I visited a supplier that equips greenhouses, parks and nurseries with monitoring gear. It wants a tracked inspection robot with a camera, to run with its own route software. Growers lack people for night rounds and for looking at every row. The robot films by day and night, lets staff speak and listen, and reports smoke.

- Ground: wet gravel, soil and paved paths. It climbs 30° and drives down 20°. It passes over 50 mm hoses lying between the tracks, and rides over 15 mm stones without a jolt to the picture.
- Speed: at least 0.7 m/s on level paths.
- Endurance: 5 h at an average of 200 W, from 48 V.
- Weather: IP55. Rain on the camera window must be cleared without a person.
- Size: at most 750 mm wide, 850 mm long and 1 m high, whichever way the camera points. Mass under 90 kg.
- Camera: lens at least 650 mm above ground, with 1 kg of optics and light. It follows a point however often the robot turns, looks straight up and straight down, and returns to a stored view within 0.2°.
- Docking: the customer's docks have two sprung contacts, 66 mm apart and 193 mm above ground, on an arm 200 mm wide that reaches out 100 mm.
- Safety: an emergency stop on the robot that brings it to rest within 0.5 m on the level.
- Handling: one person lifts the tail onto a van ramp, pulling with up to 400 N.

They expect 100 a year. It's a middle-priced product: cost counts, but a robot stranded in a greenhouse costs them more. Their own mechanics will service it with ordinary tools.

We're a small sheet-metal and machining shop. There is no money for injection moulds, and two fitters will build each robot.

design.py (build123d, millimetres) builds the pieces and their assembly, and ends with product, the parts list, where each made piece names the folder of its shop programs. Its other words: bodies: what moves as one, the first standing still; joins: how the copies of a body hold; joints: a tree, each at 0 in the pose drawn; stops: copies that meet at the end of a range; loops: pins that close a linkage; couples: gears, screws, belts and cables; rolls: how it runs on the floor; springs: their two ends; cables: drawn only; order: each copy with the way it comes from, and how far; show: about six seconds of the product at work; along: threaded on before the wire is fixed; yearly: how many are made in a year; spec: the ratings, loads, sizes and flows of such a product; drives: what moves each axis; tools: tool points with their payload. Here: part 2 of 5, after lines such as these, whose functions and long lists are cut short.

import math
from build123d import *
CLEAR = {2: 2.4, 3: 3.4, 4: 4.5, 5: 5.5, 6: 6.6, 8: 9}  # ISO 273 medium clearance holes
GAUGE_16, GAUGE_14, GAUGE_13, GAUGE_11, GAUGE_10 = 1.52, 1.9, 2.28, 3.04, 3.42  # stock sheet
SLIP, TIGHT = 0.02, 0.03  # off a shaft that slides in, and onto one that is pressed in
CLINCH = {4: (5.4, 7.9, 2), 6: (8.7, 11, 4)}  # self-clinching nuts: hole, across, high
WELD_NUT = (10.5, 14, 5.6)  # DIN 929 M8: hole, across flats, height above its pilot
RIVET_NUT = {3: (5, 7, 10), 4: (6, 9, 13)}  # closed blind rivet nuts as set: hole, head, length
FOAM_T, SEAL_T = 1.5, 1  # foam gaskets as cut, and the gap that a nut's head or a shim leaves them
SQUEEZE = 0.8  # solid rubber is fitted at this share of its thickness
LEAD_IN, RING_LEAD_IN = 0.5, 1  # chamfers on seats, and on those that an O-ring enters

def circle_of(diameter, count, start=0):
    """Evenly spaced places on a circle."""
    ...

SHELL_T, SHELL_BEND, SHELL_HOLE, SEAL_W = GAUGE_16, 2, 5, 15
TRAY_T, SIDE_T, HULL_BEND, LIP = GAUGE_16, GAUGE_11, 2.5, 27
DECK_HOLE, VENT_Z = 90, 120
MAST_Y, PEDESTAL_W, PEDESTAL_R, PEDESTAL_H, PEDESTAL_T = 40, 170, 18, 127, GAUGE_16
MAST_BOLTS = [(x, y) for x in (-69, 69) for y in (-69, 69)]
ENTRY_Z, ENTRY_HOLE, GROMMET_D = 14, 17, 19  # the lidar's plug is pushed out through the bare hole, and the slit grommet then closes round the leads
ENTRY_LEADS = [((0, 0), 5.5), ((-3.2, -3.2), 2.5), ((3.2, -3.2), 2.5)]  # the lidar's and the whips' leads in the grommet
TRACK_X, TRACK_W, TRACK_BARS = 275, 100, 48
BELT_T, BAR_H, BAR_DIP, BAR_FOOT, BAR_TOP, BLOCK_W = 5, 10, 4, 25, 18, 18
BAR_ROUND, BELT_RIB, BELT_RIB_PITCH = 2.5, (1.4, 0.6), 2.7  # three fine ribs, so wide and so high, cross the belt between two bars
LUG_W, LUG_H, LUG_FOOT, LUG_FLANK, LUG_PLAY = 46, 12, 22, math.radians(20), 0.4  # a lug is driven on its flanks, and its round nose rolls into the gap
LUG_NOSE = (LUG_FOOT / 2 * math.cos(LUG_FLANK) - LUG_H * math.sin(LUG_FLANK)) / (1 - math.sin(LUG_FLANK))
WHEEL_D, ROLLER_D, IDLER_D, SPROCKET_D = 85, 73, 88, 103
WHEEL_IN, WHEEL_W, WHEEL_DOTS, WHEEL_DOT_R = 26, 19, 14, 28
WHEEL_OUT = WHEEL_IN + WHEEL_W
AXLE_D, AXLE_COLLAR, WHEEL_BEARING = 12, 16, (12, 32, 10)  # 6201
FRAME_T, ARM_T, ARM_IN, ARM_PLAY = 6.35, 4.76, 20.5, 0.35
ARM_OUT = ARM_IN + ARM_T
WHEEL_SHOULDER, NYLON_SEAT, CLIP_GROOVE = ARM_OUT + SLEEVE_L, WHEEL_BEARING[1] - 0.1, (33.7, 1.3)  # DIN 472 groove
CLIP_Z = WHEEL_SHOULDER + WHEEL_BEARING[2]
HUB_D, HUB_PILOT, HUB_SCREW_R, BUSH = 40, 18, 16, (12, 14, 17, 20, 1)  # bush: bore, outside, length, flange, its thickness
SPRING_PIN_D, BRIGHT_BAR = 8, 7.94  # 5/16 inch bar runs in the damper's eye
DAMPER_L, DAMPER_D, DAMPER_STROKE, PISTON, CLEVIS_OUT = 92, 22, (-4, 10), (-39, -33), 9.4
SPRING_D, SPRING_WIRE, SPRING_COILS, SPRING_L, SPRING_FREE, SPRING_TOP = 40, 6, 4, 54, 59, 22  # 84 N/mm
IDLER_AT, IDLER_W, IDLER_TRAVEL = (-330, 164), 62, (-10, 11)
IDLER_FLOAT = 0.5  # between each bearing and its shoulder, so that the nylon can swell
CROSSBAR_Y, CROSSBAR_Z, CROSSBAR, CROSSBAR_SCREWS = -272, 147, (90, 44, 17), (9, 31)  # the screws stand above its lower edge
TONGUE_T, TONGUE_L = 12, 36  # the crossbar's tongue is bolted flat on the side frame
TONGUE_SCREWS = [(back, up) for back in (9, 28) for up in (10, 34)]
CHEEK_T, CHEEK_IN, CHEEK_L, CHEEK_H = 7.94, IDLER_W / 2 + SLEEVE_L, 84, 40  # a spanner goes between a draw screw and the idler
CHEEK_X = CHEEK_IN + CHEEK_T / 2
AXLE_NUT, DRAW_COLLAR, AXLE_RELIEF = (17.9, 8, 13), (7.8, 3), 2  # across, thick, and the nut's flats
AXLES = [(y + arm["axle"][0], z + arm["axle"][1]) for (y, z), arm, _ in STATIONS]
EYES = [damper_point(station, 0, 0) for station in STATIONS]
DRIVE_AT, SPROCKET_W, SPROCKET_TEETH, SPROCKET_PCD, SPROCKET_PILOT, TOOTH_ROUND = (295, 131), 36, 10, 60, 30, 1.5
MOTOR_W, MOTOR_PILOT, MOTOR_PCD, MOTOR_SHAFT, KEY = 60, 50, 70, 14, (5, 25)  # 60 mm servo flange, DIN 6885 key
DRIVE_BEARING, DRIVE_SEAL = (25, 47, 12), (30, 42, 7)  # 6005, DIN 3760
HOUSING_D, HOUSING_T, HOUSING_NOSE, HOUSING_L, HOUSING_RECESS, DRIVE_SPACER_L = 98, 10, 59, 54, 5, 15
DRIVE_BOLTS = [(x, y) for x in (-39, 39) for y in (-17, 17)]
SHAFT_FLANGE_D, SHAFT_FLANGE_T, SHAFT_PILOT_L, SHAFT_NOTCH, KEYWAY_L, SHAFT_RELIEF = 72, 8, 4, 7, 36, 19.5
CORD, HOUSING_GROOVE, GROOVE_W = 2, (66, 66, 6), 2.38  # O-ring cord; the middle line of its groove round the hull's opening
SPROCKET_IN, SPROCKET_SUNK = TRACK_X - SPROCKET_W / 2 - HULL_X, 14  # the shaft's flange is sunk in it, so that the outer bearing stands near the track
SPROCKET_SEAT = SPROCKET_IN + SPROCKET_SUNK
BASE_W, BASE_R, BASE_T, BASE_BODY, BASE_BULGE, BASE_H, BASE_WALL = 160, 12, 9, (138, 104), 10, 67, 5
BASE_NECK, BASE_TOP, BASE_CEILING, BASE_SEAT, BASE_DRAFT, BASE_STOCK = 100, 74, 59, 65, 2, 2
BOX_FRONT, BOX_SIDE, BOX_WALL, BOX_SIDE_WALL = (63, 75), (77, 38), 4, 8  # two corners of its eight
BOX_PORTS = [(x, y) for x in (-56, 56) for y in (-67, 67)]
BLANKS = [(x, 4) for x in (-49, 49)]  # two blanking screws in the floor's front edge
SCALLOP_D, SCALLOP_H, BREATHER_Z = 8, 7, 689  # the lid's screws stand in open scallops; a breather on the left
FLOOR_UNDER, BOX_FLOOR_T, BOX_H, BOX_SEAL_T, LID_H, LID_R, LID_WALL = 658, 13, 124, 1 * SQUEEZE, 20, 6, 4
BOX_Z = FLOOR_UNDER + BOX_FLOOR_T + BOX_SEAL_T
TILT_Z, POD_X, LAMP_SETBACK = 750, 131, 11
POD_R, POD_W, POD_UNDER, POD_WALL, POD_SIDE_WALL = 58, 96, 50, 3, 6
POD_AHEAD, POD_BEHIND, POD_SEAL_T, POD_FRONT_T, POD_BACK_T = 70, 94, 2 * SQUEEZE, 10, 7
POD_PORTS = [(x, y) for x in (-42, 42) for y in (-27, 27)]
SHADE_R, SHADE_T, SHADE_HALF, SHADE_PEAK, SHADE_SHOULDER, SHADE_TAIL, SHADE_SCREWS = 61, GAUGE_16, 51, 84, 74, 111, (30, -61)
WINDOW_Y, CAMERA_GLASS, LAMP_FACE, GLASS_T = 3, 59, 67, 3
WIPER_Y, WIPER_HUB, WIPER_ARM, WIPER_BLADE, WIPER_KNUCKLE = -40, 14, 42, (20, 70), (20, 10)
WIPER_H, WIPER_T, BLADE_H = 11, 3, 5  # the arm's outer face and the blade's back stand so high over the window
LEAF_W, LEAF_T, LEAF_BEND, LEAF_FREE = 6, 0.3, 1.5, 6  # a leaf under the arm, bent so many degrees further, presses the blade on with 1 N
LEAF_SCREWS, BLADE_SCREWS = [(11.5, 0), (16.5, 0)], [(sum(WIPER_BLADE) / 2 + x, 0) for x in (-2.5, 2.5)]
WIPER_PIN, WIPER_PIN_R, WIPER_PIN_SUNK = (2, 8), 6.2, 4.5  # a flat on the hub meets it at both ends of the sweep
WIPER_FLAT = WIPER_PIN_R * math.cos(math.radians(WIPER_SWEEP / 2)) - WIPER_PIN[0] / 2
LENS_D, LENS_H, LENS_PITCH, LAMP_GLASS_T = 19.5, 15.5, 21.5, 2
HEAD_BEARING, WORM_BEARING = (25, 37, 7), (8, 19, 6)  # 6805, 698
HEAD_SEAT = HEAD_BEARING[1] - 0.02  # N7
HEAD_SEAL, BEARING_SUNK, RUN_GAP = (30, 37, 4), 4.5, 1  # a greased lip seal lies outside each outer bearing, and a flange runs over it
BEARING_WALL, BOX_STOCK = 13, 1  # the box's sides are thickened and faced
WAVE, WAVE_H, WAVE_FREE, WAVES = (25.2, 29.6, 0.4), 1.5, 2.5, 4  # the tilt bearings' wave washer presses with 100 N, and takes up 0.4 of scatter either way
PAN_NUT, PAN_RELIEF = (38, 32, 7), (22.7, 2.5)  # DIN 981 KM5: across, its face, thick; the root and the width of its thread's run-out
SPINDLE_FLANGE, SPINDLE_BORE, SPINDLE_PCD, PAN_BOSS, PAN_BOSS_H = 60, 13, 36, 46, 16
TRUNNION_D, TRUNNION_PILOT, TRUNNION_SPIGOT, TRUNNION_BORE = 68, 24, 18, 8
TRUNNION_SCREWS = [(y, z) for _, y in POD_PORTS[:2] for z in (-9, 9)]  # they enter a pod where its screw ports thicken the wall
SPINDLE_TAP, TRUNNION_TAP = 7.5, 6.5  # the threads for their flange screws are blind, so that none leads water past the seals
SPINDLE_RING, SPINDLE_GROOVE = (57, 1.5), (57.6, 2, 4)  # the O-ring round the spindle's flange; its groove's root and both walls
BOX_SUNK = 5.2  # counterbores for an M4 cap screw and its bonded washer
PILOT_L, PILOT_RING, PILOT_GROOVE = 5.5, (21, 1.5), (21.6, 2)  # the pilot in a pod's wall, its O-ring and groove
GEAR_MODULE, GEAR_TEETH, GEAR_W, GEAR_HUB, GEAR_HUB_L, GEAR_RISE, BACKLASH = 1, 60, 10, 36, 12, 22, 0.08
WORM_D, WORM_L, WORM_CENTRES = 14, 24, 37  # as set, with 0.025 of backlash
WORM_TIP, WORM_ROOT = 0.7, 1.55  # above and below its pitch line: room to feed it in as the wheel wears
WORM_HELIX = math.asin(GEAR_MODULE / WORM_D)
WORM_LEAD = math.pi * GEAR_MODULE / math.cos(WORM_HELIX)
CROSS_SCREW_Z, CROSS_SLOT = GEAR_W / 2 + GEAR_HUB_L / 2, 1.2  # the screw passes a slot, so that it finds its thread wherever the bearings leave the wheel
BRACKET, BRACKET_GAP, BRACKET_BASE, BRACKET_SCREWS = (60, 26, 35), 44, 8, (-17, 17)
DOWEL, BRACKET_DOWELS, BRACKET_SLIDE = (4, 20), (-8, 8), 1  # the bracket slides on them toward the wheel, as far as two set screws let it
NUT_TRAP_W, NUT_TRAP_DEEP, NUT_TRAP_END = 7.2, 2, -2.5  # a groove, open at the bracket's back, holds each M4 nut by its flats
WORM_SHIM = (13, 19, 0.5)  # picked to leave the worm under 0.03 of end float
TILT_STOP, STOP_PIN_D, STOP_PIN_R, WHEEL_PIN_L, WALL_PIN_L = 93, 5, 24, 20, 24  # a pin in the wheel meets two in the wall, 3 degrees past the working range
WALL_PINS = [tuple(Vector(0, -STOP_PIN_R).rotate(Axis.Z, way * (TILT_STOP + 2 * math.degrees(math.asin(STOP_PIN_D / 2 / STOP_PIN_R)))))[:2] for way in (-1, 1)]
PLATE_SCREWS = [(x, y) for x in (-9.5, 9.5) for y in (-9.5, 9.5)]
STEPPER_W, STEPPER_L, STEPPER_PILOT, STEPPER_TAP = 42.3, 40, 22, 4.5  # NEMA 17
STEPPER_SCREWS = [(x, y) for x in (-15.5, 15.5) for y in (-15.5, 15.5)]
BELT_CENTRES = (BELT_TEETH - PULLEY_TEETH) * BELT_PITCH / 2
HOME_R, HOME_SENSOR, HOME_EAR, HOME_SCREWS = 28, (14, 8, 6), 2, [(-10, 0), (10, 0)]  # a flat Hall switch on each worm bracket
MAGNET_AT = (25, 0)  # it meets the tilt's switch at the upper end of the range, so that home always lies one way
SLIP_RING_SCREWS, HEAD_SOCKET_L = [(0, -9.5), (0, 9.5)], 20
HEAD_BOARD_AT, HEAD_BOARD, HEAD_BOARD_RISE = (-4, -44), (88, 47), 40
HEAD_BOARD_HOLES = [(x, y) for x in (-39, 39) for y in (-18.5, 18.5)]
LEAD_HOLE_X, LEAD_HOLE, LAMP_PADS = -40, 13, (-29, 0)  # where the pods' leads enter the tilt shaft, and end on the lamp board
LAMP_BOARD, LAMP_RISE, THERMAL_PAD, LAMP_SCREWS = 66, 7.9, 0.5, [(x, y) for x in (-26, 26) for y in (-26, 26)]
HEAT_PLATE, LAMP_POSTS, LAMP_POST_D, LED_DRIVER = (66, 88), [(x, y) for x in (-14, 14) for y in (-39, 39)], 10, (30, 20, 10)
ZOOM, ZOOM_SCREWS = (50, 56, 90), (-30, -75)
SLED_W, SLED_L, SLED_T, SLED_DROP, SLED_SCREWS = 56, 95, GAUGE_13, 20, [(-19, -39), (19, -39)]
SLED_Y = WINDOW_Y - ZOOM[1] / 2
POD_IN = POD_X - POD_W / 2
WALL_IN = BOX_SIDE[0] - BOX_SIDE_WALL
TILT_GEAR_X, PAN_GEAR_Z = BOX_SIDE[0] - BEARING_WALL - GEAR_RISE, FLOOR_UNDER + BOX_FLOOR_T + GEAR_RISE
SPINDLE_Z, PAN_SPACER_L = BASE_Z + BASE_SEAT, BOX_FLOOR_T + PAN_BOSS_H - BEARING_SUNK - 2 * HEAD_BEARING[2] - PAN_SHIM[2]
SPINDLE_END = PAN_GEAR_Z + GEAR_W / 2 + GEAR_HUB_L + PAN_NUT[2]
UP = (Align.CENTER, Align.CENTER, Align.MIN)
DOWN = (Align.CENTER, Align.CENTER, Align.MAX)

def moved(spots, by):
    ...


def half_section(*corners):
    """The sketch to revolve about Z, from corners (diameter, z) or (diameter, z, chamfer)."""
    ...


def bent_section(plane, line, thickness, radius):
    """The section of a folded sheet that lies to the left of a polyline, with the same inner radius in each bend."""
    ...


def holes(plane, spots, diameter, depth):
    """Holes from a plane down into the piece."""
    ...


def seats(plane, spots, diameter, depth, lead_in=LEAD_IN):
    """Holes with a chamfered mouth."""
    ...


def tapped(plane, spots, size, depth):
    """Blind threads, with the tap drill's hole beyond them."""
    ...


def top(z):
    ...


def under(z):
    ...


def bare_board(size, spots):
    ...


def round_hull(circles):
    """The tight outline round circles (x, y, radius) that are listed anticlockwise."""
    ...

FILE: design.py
def make_spring_pin():
    with BuildPart() as pin:
        revolve(half_section((0, -ARM_IN), (BRIGHT_BAR, -ARM_IN, 0.3), (BRIGHT_BAR, ARM_IN, 0.3), (0, ARM_IN)), Axis.Z)
        for end in (top(ARM_IN), under(-ARM_IN)):
            tapped(end, [(0, 0)], 5, 9)
    return pin.part


def sleeve(start):
    """Reaches from an offset out to a wheel bearing's inner ring."""
    end = WHEEL_SHOULDER
    with BuildPart() as tube:
        revolve(half_section((AXLE_D + 0.3, start), (17, start, 0.3), (17, end, 0.3), (AXLE_D + 0.3, end)), Axis.Z)
    return tube.part


def make_wheel_sleeve():
    return sleeve(ARM_OUT)


def make_roller_sleeve():
    return sleeve(CLEVIS_OUT + 0.1)


def wheel_section(diameter):
    """Nylon lets a press fit go when it is warm or wet, so the bearing lies between a shoulder and a circlip"""
    seat, (groove, width) = NYLON_SEAT, CLIP_GROOVE
    return half_section(
        (27, WHEEL_IN), (diameter, WHEEL_IN, 2), (diameter, WHEEL_OUT, 1), (seat, WHEEL_OUT, 0.5), (seat, CLIP_Z + width), (groove, CLIP_Z + width),
        (groove, CLIP_Z), (seat, CLIP_Z), (seat, WHEEL_SHOULDER), (27, WHEEL_SHOULDER))


def wheel_dots(face):
    """A ring of shallow drilled holes."""
    with Locations(face):
        with PolarLocations(WHEEL_DOT_R, WHEEL_DOTS):
            add(revolve(half_section((0, 0), (3.5, 0), (3.5, -4), (0, -5.05)), Axis.Z, mode=Mode.PRIVATE), mode=Mode.SUBTRACT)


def make_road_wheel():
    """One half of a twin wheel; the track's lugs run between the halves."""
    with BuildPart() as wheel:
        revolve(wheel_section(WHEEL_D), Axis.Z)
        wheel_dots(top(WHEEL_OUT))
    return wheel.part


def make_roller():
    with BuildPart() as roller:
        revolve(wheel_section(ROLLER_D), Axis.Z)
    return roller.part


def make_spring():
    with BuildPart() as spring:
        Cylinder(SPRING_D / 2, SPRING_L, align=UP)
        holes(top(SPRING_L), [(0, 0)], SPRING_D - 2 * SPRING_WIRE, SPRING_L)
    return spring.part


# Idler


def make_crossbar():
    with BuildPart() as bar:
        Box(*CROSSBAR, align=(Align.CENTER, Align.MIN, Align.MIN))
        with Locations((FRAME_T / 2, 0, 0)):
            Box(TONGUE_T, CROSSBAR[1], TONGUE_L, align=(Align.MIN, Align.MIN, Align.MAX))
        holes(Plane((FRAME_T / 2 + TONGUE_T, 0, 0), (0, 0, -1), (1, 0, 0)), TONGUE_SCREWS, 6, TONGUE_T)
        holes(top(CROSSBAR[2]), [(x, z) for x in (-CHEEK_X, CHEEK_X) for z in CROSSBAR_SCREWS], CLEAR[5], CROSSBAR[2])
    return bar.part


SLOT_FRONT = IDLER_TRAVEL[0] - AXLE_D / 2 - DRAW_COLLAR[1] - 0.1


def make_idler_cheek():
    """Its origin is the idler's axis; a draw screw comes in through its tip."""
    rear, low = CROSSBAR_Y - IDLER_AT[0], CROSSBAR_Z - IDLER_AT[1]
    tip = rear - CHEEK_L
    with BuildPart() as cheek:
        with BuildSketch():
            Polygon((rear, low), (rear, low + CHEEK_H), (tip + 13, low + CHEEK_H), (tip, 10), (tip, -10), (tip + 7, low), align=None)
            with Locations((SLOT_FRONT, 0)):
                RectangleRounded(IDLER_TRAVEL[1] + AXLE_D / 2 - SLOT_FRONT, AXLE_D + 0.5, 2, align=(Align.MIN, Align.CENTER), mode=Mode.SUBTRACT)
        extrude(amount=CHEEK_T / 2, both=True)
        holes(Plane((tip, 0, 0), (0, 1, 0), (-1, 0, 0)), [(0, 0)], 5.3, -tip)
        tapped(Plane((rear, low, 0), (0, 1, 0), (1, 0, 0)), [(z, 0) for z in CROSSBAR_SCREWS], 5, 10)
    return cheek.part


def make_idler():
    half, seat, groove = IDLER_W / 2, NYLON_SEAT, LUG_W / 2 + 1.5
    shoulder, root = half - WHEEL_BEARING[2] - IDLER_FLOAT, IDLER_D - 2 * LUG_H - 4
    side = [(27, shoulder), (seat, shoulder), (seat, half, 0.5), (IDLER_D, half, 1), (IDLER_D, groove), (root, groove)]
    with BuildPart() as idler:
        revolve(half_section(*side, *[(d, -z, *c) for d, z, *c in side[::-1]]), Axis.Z)
        for face in (top(half), under(-half)):
            wheel_dots(face)
    return idler.part


AXLE_NECK, AXLE_END = CHEEK_IN + CHEEK_T - 0.3, CHEEK_IN + CHEEK_T + AXLE_NUT[1] + 0.5


def make_idler_axle():
    shoulder, neck, end = IDLER_W / 2 - WHEEL_BEARING[2], AXLE_NECK, AXLE_END
    side = [(0, end), (8, end, 0.8), (8, neck + AXLE_RELIEF), (6.2, neck + AXLE_RELIEF), (6.2, neck), (AXLE_D - SLIP, neck, 0.3), (AXLE_D - SLIP, shoulder), (AXLE_COLLAR, shoulder)]
    with BuildPart() as axle:
        revolve(half_section(*side, *[(d, -z, *c) for d, z, *c in side[::-1]]), Axis.Z)
        holes(Plane((-AXLE_D, 0, 0), (0, 0, 1), (-1, 0, 0)), [(-CHEEK_X, 0), (CHEEK_X, 0)], 5, 2 * AXLE_D)
    return axle.part


# Track and its drive; z runs outward from the hull's side


TRACK_CIRCLES = [(*AXLES[0], WHEEL_D / 2), (*AXLES[2], WHEEL_D / 2), (*DRIVE_AT, SPROCKET_D / 2), (*EYES[2], ROLLER_D / 2), (*EYES[1], ROLLER_D / 2), (*IDLER_AT, IDLER_D / 2)]


def track_line(outside):
    return round_hull([(y, z, r + outside) for y, z, r in TRACK_CIRCLES])


def lug_outline(play=0):
    """A wedge with a round nose; the belt's inner face is x = 0, and the nose points to -x."""
    nose = LUG_NOSE + play
    return Face(round_hull([(LUG_NOSE - LUG_H, 0, nose), (LUG_NOSE, 0, nose + LUG_H * math.sin(LUG_FLANK))]))


def make_track():
    """Bought: an endless corded belt with four-block bars outside and drive lugs inside."""
    cords, crest = track_line(BELT_T / 2), -BELT_T / 2 - BAR_H
    with BuildPart() as link:  # x along the belt, y inward
        with BuildSketch() as bar:
            Polygon((-BAR_FOOT / 2, -0.5), (-BAR_TOP / 2, crest), (BAR_TOP / 2, crest), (BAR_FOOT / 2, -0.5), align=None)
            fillet(bar.vertices().group_by(Axis.Y)[0], BAR_ROUND)
        extrude(amount=TRACK_W / 2 - 0.5, both=True)
        gap = (TRACK_W - 4 * BLOCK_W) / 3
        with BuildSketch(Plane.YZ):
            with Locations(*[(crest + BAR_DIP / 2, k * (BLOCK_W + gap)) for k in (-1, 0, 1)]):
                Trapezoid(gap + 1, BAR_DIP, 55, rotation=-90)
        extrude(amount=BAR_FOOT, both=True, mode=Mode.SUBTRACT)
        with BuildSketch():
            with Locations(Pos(0, BELT_T / 2) * Rot(0, 0, -90)):
                add(lug_outline())
            with Locations((0, -1)):
                Rectangle(LUG_FOOT + 2, 2 * LUG_H, align=(Align.CENTER, Align.MIN), mode=Mode.INTERSECT)
        extrude(amount=LUG_W / 2, both=True)
    start = cords.param_at_point((DRIVE_AT[0] + (SPROCKET_D + BELT_T) / 2, DRIVE_AT[1]))  # a lug sits in the sprocket's rearmost gap
    bars = [start + k / TRACK_BARS for k in range(TRACK_BARS)]
    ribs = [u + 0.5 / TRACK_BARS + k * BELT_RIB_PITCH / cords.length for u in bars for k in (-1, 0, 1)]

    def along(steps):
        return Locations(*[Plane(cords @ (u % 1), cords % (u % 1), (0, 0, 1)).location for u in steps])

    with BuildPart() as track:
        extrude(Face(track_line(BELT_T), [track_line(0)]), TRACK_W / 2, dir=(0, 0, 1), both=True)
        with along(bars):
            add(link.part)
        with along(ribs):
            Box(BELT_RIB[0], BELT_T / 2 + BELT_RIB[1], TRACK_W - 1, align=(Align.CENTER, Align.MAX, Align.CENTER))
    return track.part


def make_sprocket():
    """Each gap is the lug's outline with play all round."""
    with BuildPart() as sprocket:
        with BuildSketch() as teeth:
            Circle(SPROCKET_D / 2)
            with PolarLocations(SPROCKET_D / 2, SPROCKET_TEETH):
                add(lug_outline(LUG_PLAY), mode=Mode.SUBTRACT)
            fillet([v for v in teeth.vertices() if math.hypot(v.X, v.Y) > SPROCKET_D / 2 - 0.01], TOOTH_ROUND)
        extrude(amount=SPROCKET_W)
        holes(under(0), [(0, 0)], SHAFT_FLANGE_D + 1, SPROCKET_SUNK)
        holes(under(SPROCKET_SUNK), [(0, 0)], SPROCKET_PILOT + 0.1, SHAFT_PILOT_L + CORD * SQUEEZE)  # an O-ring in it closes the hollow shaft
        holes(top(SPROCKET_W), circle_of(SPROCKET_PCD, 6), CLEAR[6], SPROCKET_W)
    return sprocket.part


BEARINGS_END = HOUSING_RECESS + 2 * DRIVE_BEARING[2] + DRIVE_SPACER_L


def make_drive_housing():
    """Two bearings, spaced apart, and a lip seal; the reducer's spigot holds the bearings in"""
    seal, seat = HOUSING_L - DRIVE_SEAL[2], DRIVE_BEARING[1] - 0.02  # N7
    with BuildPart() as housing:
        revolve(half_section(
            (MOTOR_PILOT, 0, 0.5), (HOUSING_D, 0, 0.5), (HOUSING_D, HOUSING_T, 0.5), (HOUSING_NOSE, HOUSING_T), (HOUSING_NOSE, HOUSING_L, 1),
            (DRIVE_SEAL[1], HOUSING_L, 0.7), (DRIVE_SEAL[1], seal), (40, seal), (40, BEARINGS_END), (seat, BEARINGS_END),
            (seat, HOUSING_RECESS + 0.2, 0.4), (MOTOR_PILOT, HOUSING_RECESS + 0.2)), Axis.Z)
        with BuildSketch():
            RectangleRounded(HOUSING_GROOVE[0] + GROOVE_W, HOUSING_GROOVE[1] + GROOVE_W, HOUSING_GROOVE[2] + GROOVE_W / 2)
            RectangleRounded(HOUSING_GROOVE[0] - GROOVE_W, HOUSING_GROOVE[1] - GROOVE_W, HOUSING_GROOVE[2] - GROOVE_W / 2, mode=Mode.SUBTRACT)
        extrude(amount=CORD * SQUEEZE, mode=Mode.SUBTRACT)
        holes(top(HOUSING_T), DRIVE_BOLTS, CLEAR[6], HOUSING_T)
        holes(top(HOUSING_T), circle_of(MOTOR_PCD, 4, 45), CLEAR[5], HOUSING_T)
    return housing.part


def make_sprocket_shaft():
    """Hollow, with a keyway for the reducer's shaft"""
    seat, back, end = DRIVE_BEARING[0], SPROCKET_SEAT - SHAFT_FLANGE_T, SPROCKET_SEAT + SHAFT_PILOT_L
    with BuildPart() as shaft:
        revolve(half_section(
            (MOTOR_SHAFT, 1, 0.5), (seat, 1, 0.5), (seat, HOUSING_RECESS - 1.3), (23.9, HOUSING_RECESS - 1.3), (23.9, HOUSING_RECESS), (seat, HOUSING_RECESS),  # DIN 471 groove
            (seat, BEARINGS_END), (DRIVE_SEAL[0], BEARINGS_END, 0.5), (DRIVE_SEAL[0], back), (SHAFT_FLANGE_D, back, 0.5), (SHAFT_FLANGE_D, SPROCKET_SEAT, 0.5),
            (SPROCKET_PILOT, SPROCKET_SEAT), (SPROCKET_PILOT, end, 0.5), (SHAFT_RELIEF, end), (SHAFT_RELIEF, KEYWAY_L), (MOTOR_SHAFT, KEYWAY_L)), Axis.Z)
        Box(MOTOR_SHAFT / 2 + 2.3, KEY[0], KEYWAY_L, align=(Align.MIN, Align.CENTER, Align.MIN), mode=Mode.SUBTRACT)
        holes(top(SPROCKET_SEAT), circle_of(SPROCKET_PCD, 6), 6, SHAFT_FLANGE_T)
        holes(top(SPROCKET_SEAT), circle_of(MOTOR_PCD, 4, 45), SHAFT_NOTCH, SHAFT_FLANGE_T)  # a key reaches the reducer's screws through these
    return shaft.part


# Head base and box


def base_outline(inset, z):
    """The base's body in plan: flat sides, bowed front and back."""
    x, y = BASE_BODY[0] / 2 - inset, BASE_BODY[1] / 2 - inset
    with BuildSketch(top(z)) as outline:
        with BuildLine():
            for way in (1, -1):
                Line((way * x, -way * y), (way * x, way * y))
                ThreePointArc((way * x, way * y), (0, way * (y + BASE_BULGE)), (-way * x, way * y))
        make_face()
        fillet(outline.vertices(), 8 if inset < BASE_WALL / 2 else 3.5)
    return outline.sketch


def base_room(below):
    """The cored hollow, from a depth below the foot; its ceiling has stock for the spot face."""
    lean, ceiling = math.tan(math.radians(BASE_DRAFT)), BASE_CEILING - BASE_STOCK
    with BuildPart() as room:
        loft([base_outline(BASE_WALL - below * lean, -below), base_outline(BASE_WALL + ceiling * lean, ceiling)])
        fillet(room.edges().group_by(Axis.Z)[-1], 3)
    return room.part


def base_skin():
    """The outside of the base as cast, with stock on its foot, its rim and its neck."""
    lean, stock = math.tan(math.radians(BASE_DRAFT)), BASE_STOCK
    with BuildPart() as base:
        loft([base_outline(0, 0), base_outline(BASE_H * lean, BASE_H)])
        fillet(base.edges().group_by(Axis.Z)[-1], 7)
        with BuildSketch(top(-stock)):
            RectangleRounded(BASE_W + 2 * stock, BASE_W + 2 * stock, BASE_R + stock)
        extrude(amount=BASE_T + stock, taper=BASE_DRAFT)
        fillet(base.faces().filter_by(Plane.XY).sort_by_distance((BASE_W / 2 - 3, 0, BASE_T))[0].inner_wires()[0].edges(), 2.5)
        with Locations(*[(x, y, 2) for x in (1.5 - BASE_BODY[0] / 2, BASE_BODY[0] / 2 - 1.5) for y in (-23, 23)]):  # two ribs on each side
            Cone(3.4, 1.4, 45, align=UP)
        with Locations((0, 0, BASE_H - 1)):
            Cone(BASE_NECK / 2, BASE_NECK / 2 - (BASE_TOP - BASE_H + 1 + stock) * lean, BASE_TOP - BASE_H + 1 + stock, align=UP)
        fillet(base.faces().filter_by(Plane.XY).sort_by_distance((BASE_NECK / 2 + 5, 0, BASE_H))[0].inner_wires()[0].edges(), 2.5)
    return base.part


def make_head_base():
    with BuildPart() as base:
        add(base_skin())
        add(base_room(2 * BASE_STOCK), mode=Mode.SUBTRACT)
        with BuildSketch():
            RectangleRounded(BASE_W, BASE_W, BASE_R)
        extrude(amount=BASE_TOP, mode=Mode.INTERSECT)
        holes(under(BASE_CEILING - 3), [(0, 0)], SPINDLE_FLANGE, 3)  # spot face for the spindle's screws
        seats(top(BASE_TOP), [(0, 0)], SPINDLE_FLANGE, BASE_TOP - BASE_SEAT, RING_LEAD_IN)
        holes(top(BASE_TOP), [(0, 0)], 20, BASE_TOP)
        holes(top(BASE_TOP), circle_of(SPINDLE_PCD, 4, 45), CLEAR[4], BASE_TOP)
        holes(top(BASE_T), MAST_BOLTS, CLEAR[8], BASE_T)
    return base.part


def octagon(front, side, radius):
    quarter = [side, front]
    half = quarter + [(-x, y) for x, y in quarter[::-1]]
    with BuildSketch() as outline:
        Polygon(*half, *[(-x, -y) for x, y in half], align=None)
        fillet(outline.vertices(), radius)
    return outline.sketch


def box_outline():
    return octagon(BOX_FRONT, BOX_SIDE, 3)


def box_room(boss, radius):
    """The room inside the box, less the four bosses round its corner screws."""
    with BuildSketch() as room:
        add(octagon((BOX_FRONT[0] - 3, BOX_FRONT[1] - BOX_WALL), (WALL_IN, BOX_SIDE[1] + 8), radius))
        with Locations(*[(x + math.copysign(10, x), y + math.copysign(10, y)) for x, y in BOX_PORTS]):
            RectangleRounded(20 + 2 * boss, 20 + 2 * boss, 4, mode=Mode.SUBTRACT)
        corners = [v for v in room.vertices() if abs(v.Y) > BOX_PORTS[-1][1] - boss - 0.1 and (abs(v.Y) > BOX_FRONT[1] - BOX_WALL - 0.1 or abs(v.X) > BOX_PORTS[-1][0] + 3)]
        fillet(corners, radius)
    return room.sketch


def box_section():
    with BuildSketch() as section:
        add(box_outline())
        add(box_room(5, 3.3), mode=Mode.SUBTRACT)
        with PolarLocations(BOX_SIDE[0] - BEARING_WALL + BOX_SIDE_WALL / 2, 2):  # bands for the bearings and the tilt drive
            Trapezoid(BRACKET[0] + 2 * BOX_SIDE_WALL, BOX_SIDE_WALL, 45, rotation=90)
    return section.sketch


BOX_FACET = Vector(BOX_FRONT[0] - BOX_SIDE[0], BOX_SIDE[1] - BOX_FRONT[1])  # from the left side to the front
BREATHER = Plane(Vector(BOX_SIDE[0], -BOX_SIDE[1], BREATHER_Z - BOX_Z) + BOX_FACET * 0.4, BOX_FACET, BOX_FACET.rotate(Axis.Z, 90))


def make_head_box():
    """Cut from an extrusion; z = 0 is its lower end."""
    axis = TILT_Z - BOX_Z
    with BuildPart() as box:
        extrude(box_section(), BOX_H)
        for way in (-1, 1):  # tilt bearing seats
            wall = Plane((way * BOX_SIDE[0], 0, axis), (0, way, 0), (way, 0, 0))
            seats(wall, [(0, 0)], HEAD_SEAT, BEARING_SUNK + HEAD_BEARING[2])
            holes(wall, [(0, 0)], HEAD_BEARING[1] - 3, BEARING_WALL)
        holes(wall, [(y, WORM_CENTRES) for y in BRACKET_SCREWS], CLEAR[4], BEARING_WALL)
        holes(wall, [(y, WORM_CENTRES) for y in BRACKET_SCREWS], 8, BOX_SUNK)
        seats(wall, [(y, WORM_CENTRES) for y in BRACKET_DOWELS], DOWEL[0], BEARING_WALL)
        seats(wall, WALL_PINS, STOP_PIN_D, BEARING_WALL)
        holes(BREATHER, [(0, 0)], 6, BOX_SIDE_WALL)
        for end in (top(BOX_H), under(0)):
            tapped(end, BOX_PORTS, 4, 13)
    return box.part


def make_box_seal():
    with BuildPart() as seal:
        extrude(box_section(), BOX_SEAL_T / SQUEEZE)
        holes(under(0), BOX_PORTS, CLEAR[4], BOX_SEAL_T / SQUEEZE)
    return seal.part


BOX_FACE = Plane((0, -BOX_FRONT[1], 0), (1, 0, 0), (0, -1, 0))


def make_box_floor():
    """Carries the pan bearings, the pan drive and the head board."""
    high = BOX_FLOOR_T + PAN_BOSS_H
    screws = BOX_PORTS + [(x, WORM_CENTRES) for x in BRACKET_SCREWS]
    with BuildPart() as floor:
        extrude(box_outline(), BOX_FLOOR_T)
        Cylinder(PAN_BOSS / 2, high, align=UP)
        holes(top(high), [(0, 0)], HEAD_BEARING[1] - 3, high)
        seats(top(high), [(0, 0)], HEAD_SEAT, HEAD_BEARING[2])
        seats(under(0), [(0, 0)], HEAD_SEAT, BEARING_SUNK + HEAD_BEARING[2])
        seats(under(0), [(x, -WORM_CENTRES) for x in BRACKET_DOWELS], DOWEL[0], BOX_FLOOR_T)
        holes(top(BOX_FLOOR_T), screws, CLEAR[4], BOX_FLOOR_T)
        holes(under(0), [(x, -y) for x, y in screws], 8, BOX_SUNK)
        tapped(top(BOX_FLOOR_T), moved(HEAD_BOARD_HOLES, HEAD_BOARD_AT), 3, 8)
        tapped(BOX_FACE, BLANKS, 2, 4)
    return floor.part


def make_box_lid():
    with BuildPart() as lid:
        extrude(octagon(BOX_FRONT, BOX_SIDE, LID_R + 0.5), LID_H)
        fillet(lid.edges().group_by(Axis.Z)[-1], LID_R)
        extrude(box_room(6, 3.3), LID_H - LID_WALL - 2, mode=Mode.SUBTRACT)
        holes(top(LID_H), BOX_PORTS, CLEAR[4], LID_H)
        with BuildSketch(top(LID_H)):
            with Locations(*[(x, y + math.copysign(SCALLOP_D, y)) for x, y in BOX_PORTS]):
                SlotCenterToCenter(2 * SCALLOP_D, SCALLOP_D, 90)
        extrude(amount=-SCALLOP_H, mode=Mode.SUBTRACT)
    return lid.part


# Pan and tilt drives. Their origin is the worm wheel's centre; the worm lies along x.


def make_pan_spindle():
    """Fixed to the base; the box turns on it, and the slip ring hangs in its bore. The seal runs on a hard-anodised land.
    A nut on its threaded end clamps the wheel, both inner rings, the spacer and the shim."""
    floor, end, seat = FLOOR_UNDER - SPINDLE_Z, SPINDLE_END - SPINDLE_Z, HEAD_BEARING[0] - 0.01
    hub, (neck, run_out) = end - PAN_NUT[2], PAN_RELIEF
    flange, (root, low, high) = SPINDLE_FLANGE - 0.05, SPINDLE_GROOVE
    with BuildPart() as spindle:
        revolve(half_section(
            (SPINDLE_BORE, 0, 0.5), (flange, 0, 0.5), (flange, low), (root, low), (root, high), (flange, high),
            (flange, floor - RUN_GAP, 0.3), (HEAD_SEAL[0], floor - RUN_GAP), (HEAD_SEAL[0], floor + BEARING_SUNK, 0.8),
            (seat, floor + BEARING_SUNK), (seat, hub - run_out), (neck, hub - run_out), (neck, hub), (seat, hub), (seat, end, 1), (SPINDLE_BORE, end, 0.3)), Axis.Z)
        tapped(under(0), circle_of(SPINDLE_PCD, 4, 45), 4, SPINDLE_TAP)
        tapped(top(end), SLIP_RING_SCREWS, 2, 5)
        holes(Plane((seat / 2, 0, hub - GEAR_HUB_L / 2), (0, 1, 0), (1, 0, 0)), [(0, 0)], 5, seat / 2)
    return spindle.part


def ring_spacer(outside, length):
    """Between the inner rings of two 25 mm bearings."""
    bore = HEAD_BEARING[0] + 0.2
    with BuildPart() as spacer:
        revolve(half_section((bore, 0), (outside, 0, 0.3), (outside, length, 0.3), (bore, length)), Axis.Z)
    return spacer.part


def make_bearing_spacer():
    return ring_spacer(28.5, PAN_SPACER_L)


def make_drive_spacer():
    return ring_spacer(31, DRIVE_SPACER_L)


def trunnion(*shank):
    """The flange that a pod is screwed to, a hard-anodised land for the seal, and a shank into the box; z = 0 is the pod's wall."""
    wall, pilot = POD_IN - BOX_SIDE[0], TRUNNION_PILOT - 0.05
    root, (far, near) = PILOT_GROOVE[0], (-(PILOT_L + way * PILOT_GROOVE[1]) / 2 for way in (1, -1))
    with BuildPart() as part:
        revolve(half_section(
            (shank[-1][0], -PILOT_L, 0.5), (pilot, -PILOT_L, 0.5), (pilot, far), (root, far), (root, near), (pilot, near), (pilot, 0),
            (TRUNNION_D, 0), (TRUNNION_D, wall - RUN_GAP, 0.3), (HEAD_SEAL[0], wall - RUN_GAP), (HEAD_SEAL[0], shank[0][1], 0.4), *shank), Axis.Z)
        with Locations(top(wall - RUN_GAP)):
            with Locations(*TRUNNION_SCREWS):
                CounterSinkHole(CLEAR[4] / 2, 4.5, counter_sink_angle=90)
    return part.part

def make_tilt_shaft():
    shoulder, seat = POD_IN - BOX_SIDE[0] + BEARING_SUNK, HEAD_BEARING[0] - 0.01
    end, screw = POD_IN + BOX_SIDE[0] - BEARING_SUNK - 0.2, POD_IN + TILT_GEAR_X - CROSS_SCREW_Z
    with BuildPart() as shaft:
        add(trunnion((seat, shoulder), (seat, end, 0.5), (TRUNNION_SPIGOT, end, 0.5), (TRUNNION_SPIGOT, screw - 12), (14, screw - 12)))
        holes(Plane((seat / 2, 0, screw), (0, 1, 0), (1, 0, 0)), [(0, 0)], 5.1, seat / 2)
        holes(Plane((0, -seat / 2, POD_IN + LEAD_HOLE_X), (1, 0, 0), (0, -1, 0)), [(0, 0)], LEAD_HOLE, seat / 2)
    return shaft.part


def make_lamp_trunnion():
    """A step beyond its seal's land centres the wave washer."""
    shoulder, spigot, screw = POD_IN - BOX_SIDE[0] + BEARING_SUNK - WAVE_H, TRUNNION_SPIGOT - SLIP, POD_IN - TILT_GEAR_X + CROSS_SCREW_Z
    collar, step_end = HEAD_BEARING[0] - 0.2, shoulder + WAVE_H - 0.3
    with BuildPart() as part:
        add(trunnion((collar, shoulder), (collar, step_end), (spigot, step_end), (spigot, screw + 8, 0.5), (TRUNNION_BORE, screw + 8, 0.5)))
        holes(Plane((spigot / 2, 0, screw), (0, 1, 0), (1, 0, 0)), [(0, 0)], 5, spigot)
    return part.part


GEAR_PITCH_R = GEAR_MODULE * GEAR_TEETH / math.cos(WORM_HELIX) / 2


def gear_blank():
    half, hub, tip = GEAR_W / 2, GEAR_W / 2 + GEAR_HUB_L, 2 * (GEAR_PITCH_R + GEAR_MODULE)
    with BuildPart() as blank:
        revolve(half_section((HEAD_BEARING[0], -half - 1, 0.4), (28.5, -half - 1), (28.5, -half), (tip, -half), (tip, half), (GEAR_HUB, half), (GEAR_HUB, hub, 0.5), (HEAD_BEARING[0], hub, 0.4)), Axis.Z)
    return blank.part


def tooth_gap(z):
    """One gap between involute teeth, where the helix has brought it at height z."""
    base = GEAR_PITCH_R * math.cos(math.radians(20))
    flank = []
    for r in (GEAR_PITCH_R - 1.25 * GEAR_MODULE, GEAR_PITCH_R, GEAR_PITCH_R + 1.2 * GEAR_MODULE):
        roll = math.acos(base / r)
        angle = (WORM_LEAD / 2 + BACKLASH) / 2 / GEAR_PITCH_R + math.tan(roll) - roll - math.tan(math.radians(20)) + math.radians(20)
        flank.append((r * math.cos(angle), r * math.sin(angle)))
    other = [(x, -y) for x, y in flank]
    with BuildSketch(top(z).rotated((0, 0, math.degrees(z * math.tan(WORM_HELIX) / GEAR_PITCH_R) + 180 / GEAR_TEETH))) as gap:
        with BuildLine():
            ThreePointArc(*flank)
            ThreePointArc(*other)
            Line(flank[0], other[0])
            Line(flank[2], other[2])
        make_face()
    return gap.sketch


def make_worm_wheel():
    """Hobbed straight through. Its throat is run in on the bench, with the hardened worm fed 0.15 into it; it is then washed and greased, and the backlash is set"""
    with BuildPart() as gap:
        loft([tooth_gap(-GEAR_W / 2 - 0.2), tooth_gap(GEAR_W / 2 + 0.2)], ruled=True)
    with BuildPart() as wheel:
        add(gear_blank())
        with PolarLocations(0, GEAR_TEETH):
            add(gap.part, mode=Mode.SUBTRACT)
        hub = Plane((0, -GEAR_HUB / 2, CROSS_SCREW_Z), (1, 0, 0), (0, -1, 0))
        for width, depth in ((5.1, GEAR_HUB / 2), (9, 1)):
            with BuildSketch(hub):
                SlotCenterToCenter(CROSS_SLOT, width, 90)
            extrude(amount=-depth, mode=Mode.SUBTRACT)
        holes(under(-GEAR_W / 2), [MAGNET_AT], 4.1, 2)
        holes(under(-GEAR_W / 2), [(0, STOP_PIN_R)], STOP_PIN_D, GEAR_W)
    return wheel.part


WORM_SHOULDERS = (WORM_SHIM[2] + WORM_BEARING[2] - BRACKET[0] / 2, BRACKET[0] / 2 - 1.5 - WORM_BEARING[2])


def worm_blank():
    journal, neck, tip, (near, far) = WORM_BEARING[0] - 0.01, 10.4, WORM_D + 2 * WORM_TIP, WORM_SHOULDERS
    with BuildPart() as blank:
        revolve(half_section(
            (0, near - 27), (journal, near - 27, 0.5), (journal, near), (neck, near), (neck, -WORM_L / 2), (tip, -WORM_L / 2, 1), (tip, WORM_L / 2, 1),
            (neck, WORM_L / 2), (neck, far), (journal, far), (journal, far + WORM_BEARING[2], 0.5), (0, far + WORM_BEARING[2])), Axis.Z)
    return blank.part


WORM_ROOT_R = WORM_D / 2 - WORM_ROOT
WORM_ROOT_W = WORM_LEAD / 2 - 2 * WORM_ROOT * math.tan(math.radians(20))


def make_worm():
    """One start, right hand; its thread is induction hardened and polished."""
    flare = 2.5 * GEAR_MODULE * math.tan(math.radians(20))
    with BuildPart() as groove:
        with BuildLine():
            Helix(WORM_LEAD, WORM_LEAD, WORM_ROOT_R)
        with BuildSketch(Plane.XZ):
            outer = WORM_ROOT_R + 2.5 * GEAR_MODULE
            Polygon((WORM_ROOT_R, -WORM_ROOT_W / 2), (outer, -WORM_ROOT_W / 2 - flare), (outer, WORM_ROOT_W / 2 + flare), (WORM_ROOT_R, WORM_ROOT_W / 2), align=None)
        sweep(is_frenet=True)
    with BuildPart() as worm:
        add(worm_blank())
        for turn in range(-5, 5):
            with Locations((0, 0, turn * WORM_LEAD)):
                add(groove.part, mode=Mode.SUBTRACT)
    return worm.part


BRACKET_BACK = Plane((0, BRACKET[1] / 2, BRACKET_BASE / 2 - GEAR_RISE), (1, 0, 0), (0, 1, 0))


def make_worm_bracket():
    """Its origin lies on the worm's axis."""
    end = Plane((-BRACKET[0] / 2, 0, 0), (0, -1, 0), (-1, 0, 0))
    with BuildPart() as bracket:
        with Locations((0, 0, -GEAR_RISE)):
            Box(*BRACKET, align=UP)
        with Locations((0, 0, BRACKET_BASE - GEAR_RISE)):
            Box(BRACKET_GAP, BRACKET[1], BRACKET[2], align=UP, mode=Mode.SUBTRACT)
        seats(end, [(0, 0)], WORM_BEARING[1], BRACKET[0] - 1.5)
        holes(end, [(0, 0)], WORM_BEARING[1] - 3, BRACKET[0])
        tapped(end, PLATE_SCREWS, 3, 6)
        with BuildSketch(top(-GEAR_RISE)):
            for spots, width in ((BRACKET_SCREWS, CLEAR[4]), (BRACKET_DOWELS, DOWEL[0] + 0.04)):
                with Locations(*[(x, 0) for x in spots]):
                    SlotCenterToCenter(BRACKET_SLIDE, width, 90)
        extrude(amount=BRACKET_BASE, mode=Mode.SUBTRACT)
        with BuildSketch(top(BRACKET_BASE - GEAR_RISE)):
            with Locations(*[(x, NUT_TRAP_END + BRACKET[1] / 2) for x in BRACKET_SCREWS]):
                SlotCenterToCenter(BRACKET[1], NUT_TRAP_W, 90)
        extrude(amount=-NUT_TRAP_DEEP, mode=Mode.SUBTRACT)
        holes(BRACKET_BACK, [(x, 0) for x in BRACKET_DOWELS], 3, BRACKET[1] / 2)
        holes(under(-GEAR_RISE), moved(HOME_SCREWS, (0, WORM_CENTRES - HOME_R)), 2, BRACKET_BASE)
    return bracket.part


def make_motor_plate():
    """Keeps the worm's bearing in, and lets the stepper slide to tighten the belt."""
    with BuildPart() as plate:
        with BuildSketch() as outline:
            with Locations((0, BELT_CENTRES)):
                Rectangle(42, 44)
            with Locations((0, 1 - GEAR_RISE)):
                Rectangle(BRACKET[1] + 2, BELT_CENTRES + GEAR_RISE, align=(Align.CENTER, Align.MIN))
            fillet(outline.vertices(), 3)
            with Locations((0, BELT_CENTRES)):
                SlotCenterToCenter(1.5, STEPPER_PILOT + 0.3, 90, mode=Mode.SUBTRACT)
                with Locations(*STEPPER_SCREWS):
                    SlotCenterToCenter(1.5, CLEAR[3], 90, mode=Mode.SUBTRACT)
        extrude(amount=GAUGE_11)
        holes(top(GAUGE_11), [(0, 0)], 14, GAUGE_11)
        holes(top(GAUGE_11), PLATE_SCREWS, CLEAR[3], GAUGE_11)
    return plate.part


def make_head_board():
    return bare_board(HEAD_BOARD, HEAD_BOARD_HOLES)


# Pods: z points ahead from the tilt axis, y up


def pod_outline(wall=0, side=0):
    with BuildSketch() as outline:
        Circle(POD_R - wall)
        with Locations((0, wall - POD_UNDER)):
            Rectangle(POD_W - 2 * side, 3 * POD_R, align=(Align.CENTER, Align.MIN), mode=Mode.INTERSECT)
        fillet(outline.vertices(), 8 - wall)
    return outline.sketch


def pod_section(rib=True):
    with BuildSketch() as section:
        add(pod_outline())
        if rib:  # the sunshade rests on it
            with BuildSketch(mode=Mode.PRIVATE) as ridge:
                Circle(SHADE_R)
                Rectangle(9, SHADE_R + 1, align=(Align.CENTER, Align.MIN), mode=Mode.INTERSECT)
            add(ridge.sketch)
        add(pod_outline(POD_WALL, POD_SIDE_WALL), mode=Mode.SUBTRACT)
        with Locations(*POD_PORTS, *[(0, POD_R - POD_WALL)] * rib):  # screw ports
            Circle(4.5)
    return section.sketch


def pod_body(way, setback):
    """Cut from an extrusion; way is the side that faces the box."""
    wall = Plane((way * POD_W / 2, 0, setback), (0, 1, 0), (way, 0, 0))
    with BuildPart() as body:
        extrude(top(-POD_BEHIND) * pod_section(), POD_AHEAD + POD_BEHIND)
        for end in (top(POD_AHEAD), under(-POD_BEHIND)):
            tapped(end, POD_PORTS, 3, 9)
        seats(wall, [(0, 0)], TRUNNION_PILOT, POD_SIDE_WALL, RING_LEAD_IN)
        tapped(wall, TRUNNION_SCREWS, 4, TRUNNION_TAP)
        tapped(Plane((0, SHADE_R, 0), (0, 0, 1), (0, 1, 0)), [(z, 0) for z in SHADE_SCREWS], 3, 6)
    return body.part


def make_camera_body():
    return pod_body(1, 0)


def make_lamp_body():
    return pod_body(-1, LAMP_SETBACK)


def make_pod_seal():
    with BuildPart() as seal:
        extrude(pod_section(rib=False), POD_SEAL_T / SQUEEZE)
        holes(under(0), POD_PORTS, CLEAR[3], POD_SEAL_T / SQUEEZE)
    return seal.part


def pod_end(thickness, glass=None, sunk=0):
    with BuildPart() as end:
        extrude(pod_outline(), thickness)
        chamfer(end.edges().group_by(Axis.Z)[-1], 1.5)
        holes(top(thickness), POD_PORTS, CLEAR[3], thickness)
        holes(top(thickness), POD_PORTS, 6.5, 3)
        if glass:
            holes(top(thickness), [(0, WINDOW_Y)], glass + 0.2, GLASS_T + sunk)
            holes(top(thickness), [(0, WINDOW_Y)], glass - 4, thickness)
    return end.part


def make_pod_back():
    return pod_end(POD_BACK_T)


def make_camera_front():
    with BuildPart() as front:
        add(pod_end(POD_FRONT_T, CAMERA_GLASS))
        holes(top(POD_FRONT_T), [(0, WIPER_Y)], 8, POD_FRONT_T)
        holes(top(POD_FRONT_T), [(0, WIPER_Y + WIPER_PIN_R)], WIPER_PIN[0], WIPER_PIN_SUNK)
        holes(top(POD_FRONT_T), [(0, WIPER_Y + WIPER_PIN_R)], WIPER_PIN[0] - 0.2, WIPER_PIN_SUNK + 0.7)
        tapped(under(0), [(x, -y) for x, y in SLED_SCREWS], 3, 6.5)
    return front.part


def make_lamp_front():
    with BuildPart() as front:
        add(pod_end(POD_FRONT_T, LAMP_FACE, LAMP_GLASS_T))
        tapped(under(0), moved(LAMP_POSTS, (0, -WINDOW_Y)), 3, 6.5)
    return front.part


def make_sunshade():
    """Rolled sheet with a peak over the window."""
    with BuildPart() as shade:
        with BuildSketch(top(-SHADE_TAIL)):
            with BuildLine():
                arcs = [CenterArc((0, 0), r, 90 - SHADE_HALF, 2 * SHADE_HALF) for r in (SHADE_R, SHADE_R + SHADE_T)]
                for end in (0, 1):
                    Line(arcs[0] @ end, arcs[1] @ end)
            make_face()
        extrude(amount=SHADE_TAIL + SHADE_PEAK)
        with BuildSketch(Plane.XZ):
            Polygon((-50, SHADE_SHOULDER), (0, SHADE_PEAK), (50, SHADE_SHOULDER), (50, 14 - SHADE_TAIL), (0, -SHADE_TAIL), (-50, 14 - SHADE_TAIL), align=None)
        extrude(amount=2 * SHADE_R, both=True, mode=Mode.INTERSECT)
        holes(Plane((0, SHADE_R + SHADE_T, 0), (0, 0, 1), (0, 1, 0)), [(z, 0) for z in SHADE_SCREWS], CLEAR[3], 3)
    return shade.part


SLED_PLANE = Plane((0, 0, 0), (0, 1, 0), (1, 0, 0))
SLED_LINE = [(SLED_Y, -SLED_L), (SLED_Y, 0), (SLED_Y - SLED_DROP, 0)]
SLED_TOP = Plane((0, SLED_Y, 0), (0, 0, 1), (0, 1, 0))


def make_camera_sled():
    """Holds the zoom block behind the window; z = 0 is the front plate's back"""
    with BuildPart() as sled:
        extrude(bent_section(SLED_PLANE, SLED_LINE, SLED_T, HULL_BEND), SLED_W / 2, both=True)
        holes(top(0), SLED_SCREWS, CLEAR[3], SLED_T)
        with BuildSketch():
            with Locations((0, WIPER_Y - 5)):
                SlotCenterToCenter(10, 13, 90)
        extrude(amount=-SLED_T, mode=Mode.SUBTRACT)
        holes(SLED_TOP, [(z, 0) for z in ZOOM_SCREWS], CLEAR[3], SLED_T)
    return sled.part


def make_wiper_arm():
    """z = 0 is its outer face; it covers the leaf spring."""
    foot = 1 - WIPER_H
    with BuildPart() as arm:
        with BuildSketch():
            add(Face(round_hull([(0, 0, 4.5), (WIPER_ARM, 0, 3)])))
            RectangleRounded(*WIPER_KNUCKLE, 2, align=(Align.MIN, Align.CENTER))
        extrude(amount=-WIPER_T)
        Cylinder(WIPER_HUB / 2, -foot, align=DOWN)
        with Locations((WIPER_FLAT, 0, foot)):
            Box(WIPER_HUB, WIPER_HUB, 3, align=(Align.MIN, Align.CENTER, Align.MIN), mode=Mode.SUBTRACT)
        holes(under(foot), [(0, 0)], 4, 8)
        holes(top(0), LEAF_SCREWS, 2, WIPER_T)
        holes(Plane((-WIPER_HUB / 2, 0, -6), (0, 1, 0), (-1, 0, 0)), [(0, 0)], 3, WIPER_HUB / 2)
    return arm.part


LEAF_LINE = [(8, -WIPER_T - LEAF_T), (20, -WIPER_T - LEAF_T), (38, BLADE_H - WIPER_H), (51, BLADE_H - WIPER_H)]


def make_wiper_spring():
    """From the arm's knuckle to the middle of the blade"""
    with BuildPart() as leaf:
        extrude(bent_section(Plane.XZ, LEAF_LINE, LEAF_T, LEAF_BEND), LEAF_W / 2, both=True)
        holes(top(0), LEAF_SCREWS + BLADE_SCREWS, CLEAR[2], WIPER_H)
    return leaf.part


def make_lamp_board():
    return bare_board((LAMP_BOARD, LAMP_BOARD), LAMP_SCREWS)


def make_thermal_pad():
    with BuildPart() as pad:
        with BuildSketch():
            RectangleRounded(LAMP_BOARD, LAMP_BOARD, 5)
        extrude(amount=THERMAL_PAD)
        holes(top(THERMAL_PAD), LAMP_SCREWS, CLEAR[3], THERMAL_PAD)
    return pad.part


def make_heat_plate():
    """Takes the LEDs' heat from their board, and passes it through four posts to the pod's front"""
    with BuildPart() as plate:
        with BuildSketch():
            RectangleRounded(*HEAT_PLATE, 12)
        extrude(amount=GAUGE_11)
        holes(top(GAUGE_11), LAMP_POSTS, CLEAR[3], GAUGE_11)
        holes(top(GAUGE_11), LAMP_SCREWS, 3, GAUGE_11)
    return plate.part


# Standard parts

CAP_HEAD = {2: (3.8, 2, 1.5), 3: (5.5, 3, 2.5), 4: (7, 4, 3), 5: (8.5, 5, 4), 6: (10, 6, 5), 8: (13, 8, 6)}  # across, high, key
BUTTON_HEAD = {3: (5.7, 1.65, 2), 4: (7.6, 2.2, 2.5), 5: (9.5, 2.75, 3), 6: (10.5, 3.3, 4), 8: (14, 4.4, 5)}


def hex_socket(z, key, depth):
    with BuildSketch(top(z)) as socket:
        RegularPolygon(key / 2, 6, major_radius=False)
    extrude(socket.sketch, -depth, mode=Mode.SUBTRACT)


def make_cap_screw(size, length):
    across, high, key = CAP_HEAD[size]
    with BuildPart() as screw:
        revolve(half_section((0, -length), (size, -length, size / 10), (size, 0), (across, 0), (across, high, size / 12), (0, high)), Axis.Z)
        hex_socket(high, key, high * 0.55)
    return screw.part


def make_button_screw(size, length):
    across, high, key = BUTTON_HEAD[size]
    with BuildPart() as screw:
        with BuildSketch(Plane.XZ):
            with BuildLine():
                Polyline((key * 0.62, high), (0, high), (0, -length), (size * 0.4, -length), (size / 2, size / 10 - length), (size / 2, 0), (across / 2, 0), (across / 2, high * 0.15))
                RadiusArc((across / 2, high * 0.15), (key * 0.62, high), -across * 0.6)
            make_face()
        revolve(axis=Axis.Z)
        hex_socket(high, key, high * 0.6)
    return screw.part


def make_sunk_screw(size, length):
    with BuildPart() as screw:
        revolve(half_section((0, -length), (size, -length, size / 10), (size, -0.62 * size), (2.24 * size, 0), (0, 0)), Axis.Z)
        hex_socket(0, 2.5, 1.5)
    return screw.part


def make_hex_screw(size, length):
    with BuildPart() as screw:
        revolve(half_section((0, -length), (size, -length, size / 10), (size, 0), (0, 0)), Axis.Z)
        with BuildSketch():
            RegularPolygon(0.8 * size, 6, major_radius=False)
        extrude(amount=0.7 * size)
    return screw.part


def make_set_screw(size, length):
    with BuildPart() as screw:
        revolve(half_section((0, -length), (size, -length, 0.5), (size, 0), (0, 0)), Axis.Z)
        hex_socket(0, size / 2, 1.5)
    return screw.part


def make_ring(bore, outside, thickness):
    """Washers, shims and other plain rings."""
    with BuildPart() as ring:
        Cylinder(outside / 2, thickness, align=UP)
        holes(top(thickness), [(0, 0)], bore, thickness)
    return ring.part


def make_nut(size, flats, high):
    with BuildPart() as nut:
        with BuildSketch():
            RegularPolygon(flats / 2, 6, major_radius=False)
            Circle(size / 2, mode=Mode.SUBTRACT)
        extrude(amount=high)
    return nut.part


def make_lock_nut():
    with BuildPart() as nut:
        add(make_nut(4, 7, 3.2))
        add(make_ring(4, 6.6, 5))
    return nut.part


def make_clinch_nut(size):
    """Its shank is pressed into the sheet below z = 0."""
    hole, across, high = CLINCH[size]
    with BuildPart() as nut:
        revolve(half_section((size, -0.9), (hole, -0.9), (hole, 0), (across, 0), (across, high), (size, high)), Axis.Z)
    return nut.part


def make_weld_nut():
    """Its pilot finds the sheet's hole below z = 0."""
    hole, flats, high = WELD_NUT
    with BuildPart() as nut:
        add(make_nut(8, flats, high))
        revolve(half_section((8, -0.9), (hole - 0.1, -0.9), (hole - 0.1, 0), (8, 0)), Axis.Z)
    return nut.part


def make_rivet_nut(size):
    """Its head lies on the sheet at z = 0; the collar that it folds behind the sheet is left out"""
    hole, head, length = RIVET_NUT[size]
    with BuildPart() as nut:
        revolve(half_section((0, -length), (hole, -length, 0.4), (hole, 0), (head, 0), (head, SEAL_T), (0, SEAL_T)), Axis.Z)
        holes(top(SEAL_T), [(0, 0)], size + 0.7, SEAL_T + size + 0.5)
        holes(top(0), [(0, 0)], size, length - 1.5)
    return nut.part


def make_axle_nut():
    """Its flange bears on the cheek at z = 0."""
    across, high, flats = AXLE_NUT
    with BuildPart() as nut:
        add(make_nut(8, flats, high))
        add(make_ring(8, across, 1.5))
    return nut.part


def make_pan_nut():
    across, face, thick = PAN_NUT
    with BuildPart() as nut:
        revolve(half_section((HEAD_BEARING[0], 0), (face, 0), (across, 1.7), (across, thick, 0.3), (HEAD_BEARING[0], thick)), Axis.Z)
        with PolarLocations(across / 2, 4):  # for the hook spanner
            Box(4, 5, thick, align=UP, mode=Mode.SUBTRACT)
    return nut.part


def make_wave_washer():
    """Drawn 0.1 into the faces that it presses on; z = 0 is its middle."""
    bore, outside, thick = WAVE
    rise, count = (WAVE_H + 0.2 - thick) / 2, 8 * WAVES
    edges = [Edge.make_spline([(x, y, rise * math.cos(math.tau * WAVES * k / count) - thick / 2) for k, (x, y) in enumerate(circle_of(d, count))], periodic=True) for d in (bore, outside)]
    with BuildPart() as washer:
        extrude(Face.make_surface_from_curves(*edges), thick, dir=(0, 0, 1))
    return washer.part


def make_pin(diameter, length):
    with BuildPart() as pin:
        Cylinder(diameter / 2, length, align=UP)
    return pin.part


def make_dowel(diameter, length):
    with BuildPart() as pin:
        revolve(half_section((0, 0), (diameter, 0, diameter / 10), (diameter, length, diameter / 10), (0, length)), Axis.Z)
    return pin.part


def make_pillar(length):
    """Hexagon standoff M3, male below and female above."""
    with BuildPart() as pillar:
        with BuildSketch():
            RegularPolygon(5.5 / 2, 6, major_radius=False)
        extrude(amount=length)
        Cylinder(1.5, 5, align=DOWN)
        holes(top(length), [(0, 0)], 3, 6.5)
    return pillar.part


def make_inner_ring(bore, outside, width):
    return make_ring(bore, bore + 0.32 * (outside - bore), width)


def make_outer_ring(bore, outside, width):
    """With the two seals, which lie a little back."""
    inner, race = bore + 0.32 * (outside - bore) + 0.06, outside - 0.27 * (outside - bore)
    with BuildPart() as ring:
        revolve(half_section((inner, 0.3), (race, 0.3), (race, 0), (outside, 0), (outside, width), (race, width), (race, width - 0.3), (inner, width - 0.3)), Axis.Z)
    return ring.part


def make_bush():
    bore, outside, length, flange, lip = BUSH
    outside += TIGHT
    with BuildPart() as bush:
        revolve(half_section((bore, -lip), (flange, -lip), (flange, 0), (outside, 0), (outside, length - lip), (bore, length - lip)), Axis.Z)
    return bush.part


def make_o_ring(bore, cord):
    with BuildPart() as ring:
        Torus((bore + cord) / 2, cord / 2)
    return ring.part


def make_housing_ring():
    """An O-ring as it lies in the drive housing's groove."""
    with BuildPart() as ring:
        with BuildSketch():
            RectangleRounded(HOUSING_GROOVE[0] + CORD, HOUSING_GROOVE[1] + CORD, HOUSING_GROOVE[2] + CORD / 2)
            RectangleRounded(HOUSING_GROOVE[0] - CORD, HOUSING_GROOVE[1] - CORD, HOUSING_GROOVE[2] - CORD / 2, mode=Mode.SUBTRACT)
        extrude(amount=CORD / 2, both=True)
        fillet(ring.faces().filter_by(Plane.XY).edges(), 0.48 * CORD)
    return ring.part


def make_bore_circlip():
    with BuildPart() as clip:
        with BuildSketch():
            Circle(CLIP_GROOVE[0] / 2)
            with Locations((0, -0.6)):
                Circle(CLIP_GROOVE[0] / 2 - 2.6, mode=Mode.SUBTRACT)
            with Locations((-5.4, -13), (5.4, -13)):  # lugs for the pliers
                Circle(2.6)
                Circle(1.25, mode=Mode.SUBTRACT)
            Rectangle(6.6, CLIP_GROOVE[0], align=(Align.CENTER, Align.MAX), mode=Mode.SUBTRACT)
        extrude(amount=1.2)
    return clip.part


def make_circlip():
    with BuildPart() as clip:
        add(make_ring(23.9, 30.5, 1.2))
        Box(20, 3, 3, align=(Align.MIN, Align.CENTER, Align.CENTER), mode=Mode.SUBTRACT)
    return clip.part


def make_key(play=0):
    with BuildPart() as key:
        with BuildSketch(Plane.YZ.offset(MOTOR_SHAFT / 2 - 3)):
            with Locations((0, 19)):
                SlotOverall(KEY[1] + play, KEY[0] - 0.02 + play, 90)
        extrude(amount=KEY[0])
    return key.part


def make_grommet():
    """z = 0 is the pedestal's face."""
    with BuildPart() as grommet:
        revolve(half_section(
            (0, -PEDESTAL_T - 4), (ENTRY_HOLE - 1, -PEDESTAL_T - 4), (GROMMET_D, -PEDESTAL_T - 1), (GROMMET_D, -PEDESTAL_T), (ENTRY_HOLE, -PEDESTAL_T),
            (ENTRY_HOLE, 0), (GROMMET_D, 0), (GROMMET_D, 2, 1), (0, 2)), Axis.Z)
        for spot, d in ENTRY_LEADS:
            holes(top(2), [spot], d, PEDESTAL_T + 6)
    return grommet.part


def make_edge_ring():
    """Lines the deck's hole"""
    bore, lip, low = DECK_HOLE - 6, DECK_HOLE + 3, -2 * SHELL_T
    with BuildPart() as ring:
        revolve(half_section((bore, low - 1.5), (lip, low - 1.5, 0.7), (lip, low), (DECK_HOLE, low), (DECK_HOLE, 0), (lip, 0), (lip, 1.5, 0.7), (bore, 1.5)), Axis.Z)
    return ring.part


RUBBER_BUFFER_D = 15  # diameter
RUBBER_BUFFER_H = 15  # height over the plates, without studs
RUBBER_BUFFER_THREAD = 4  # thread, major diameter
RUBBER_BUFFER_PLATE = 1.5  # thickness of the plates
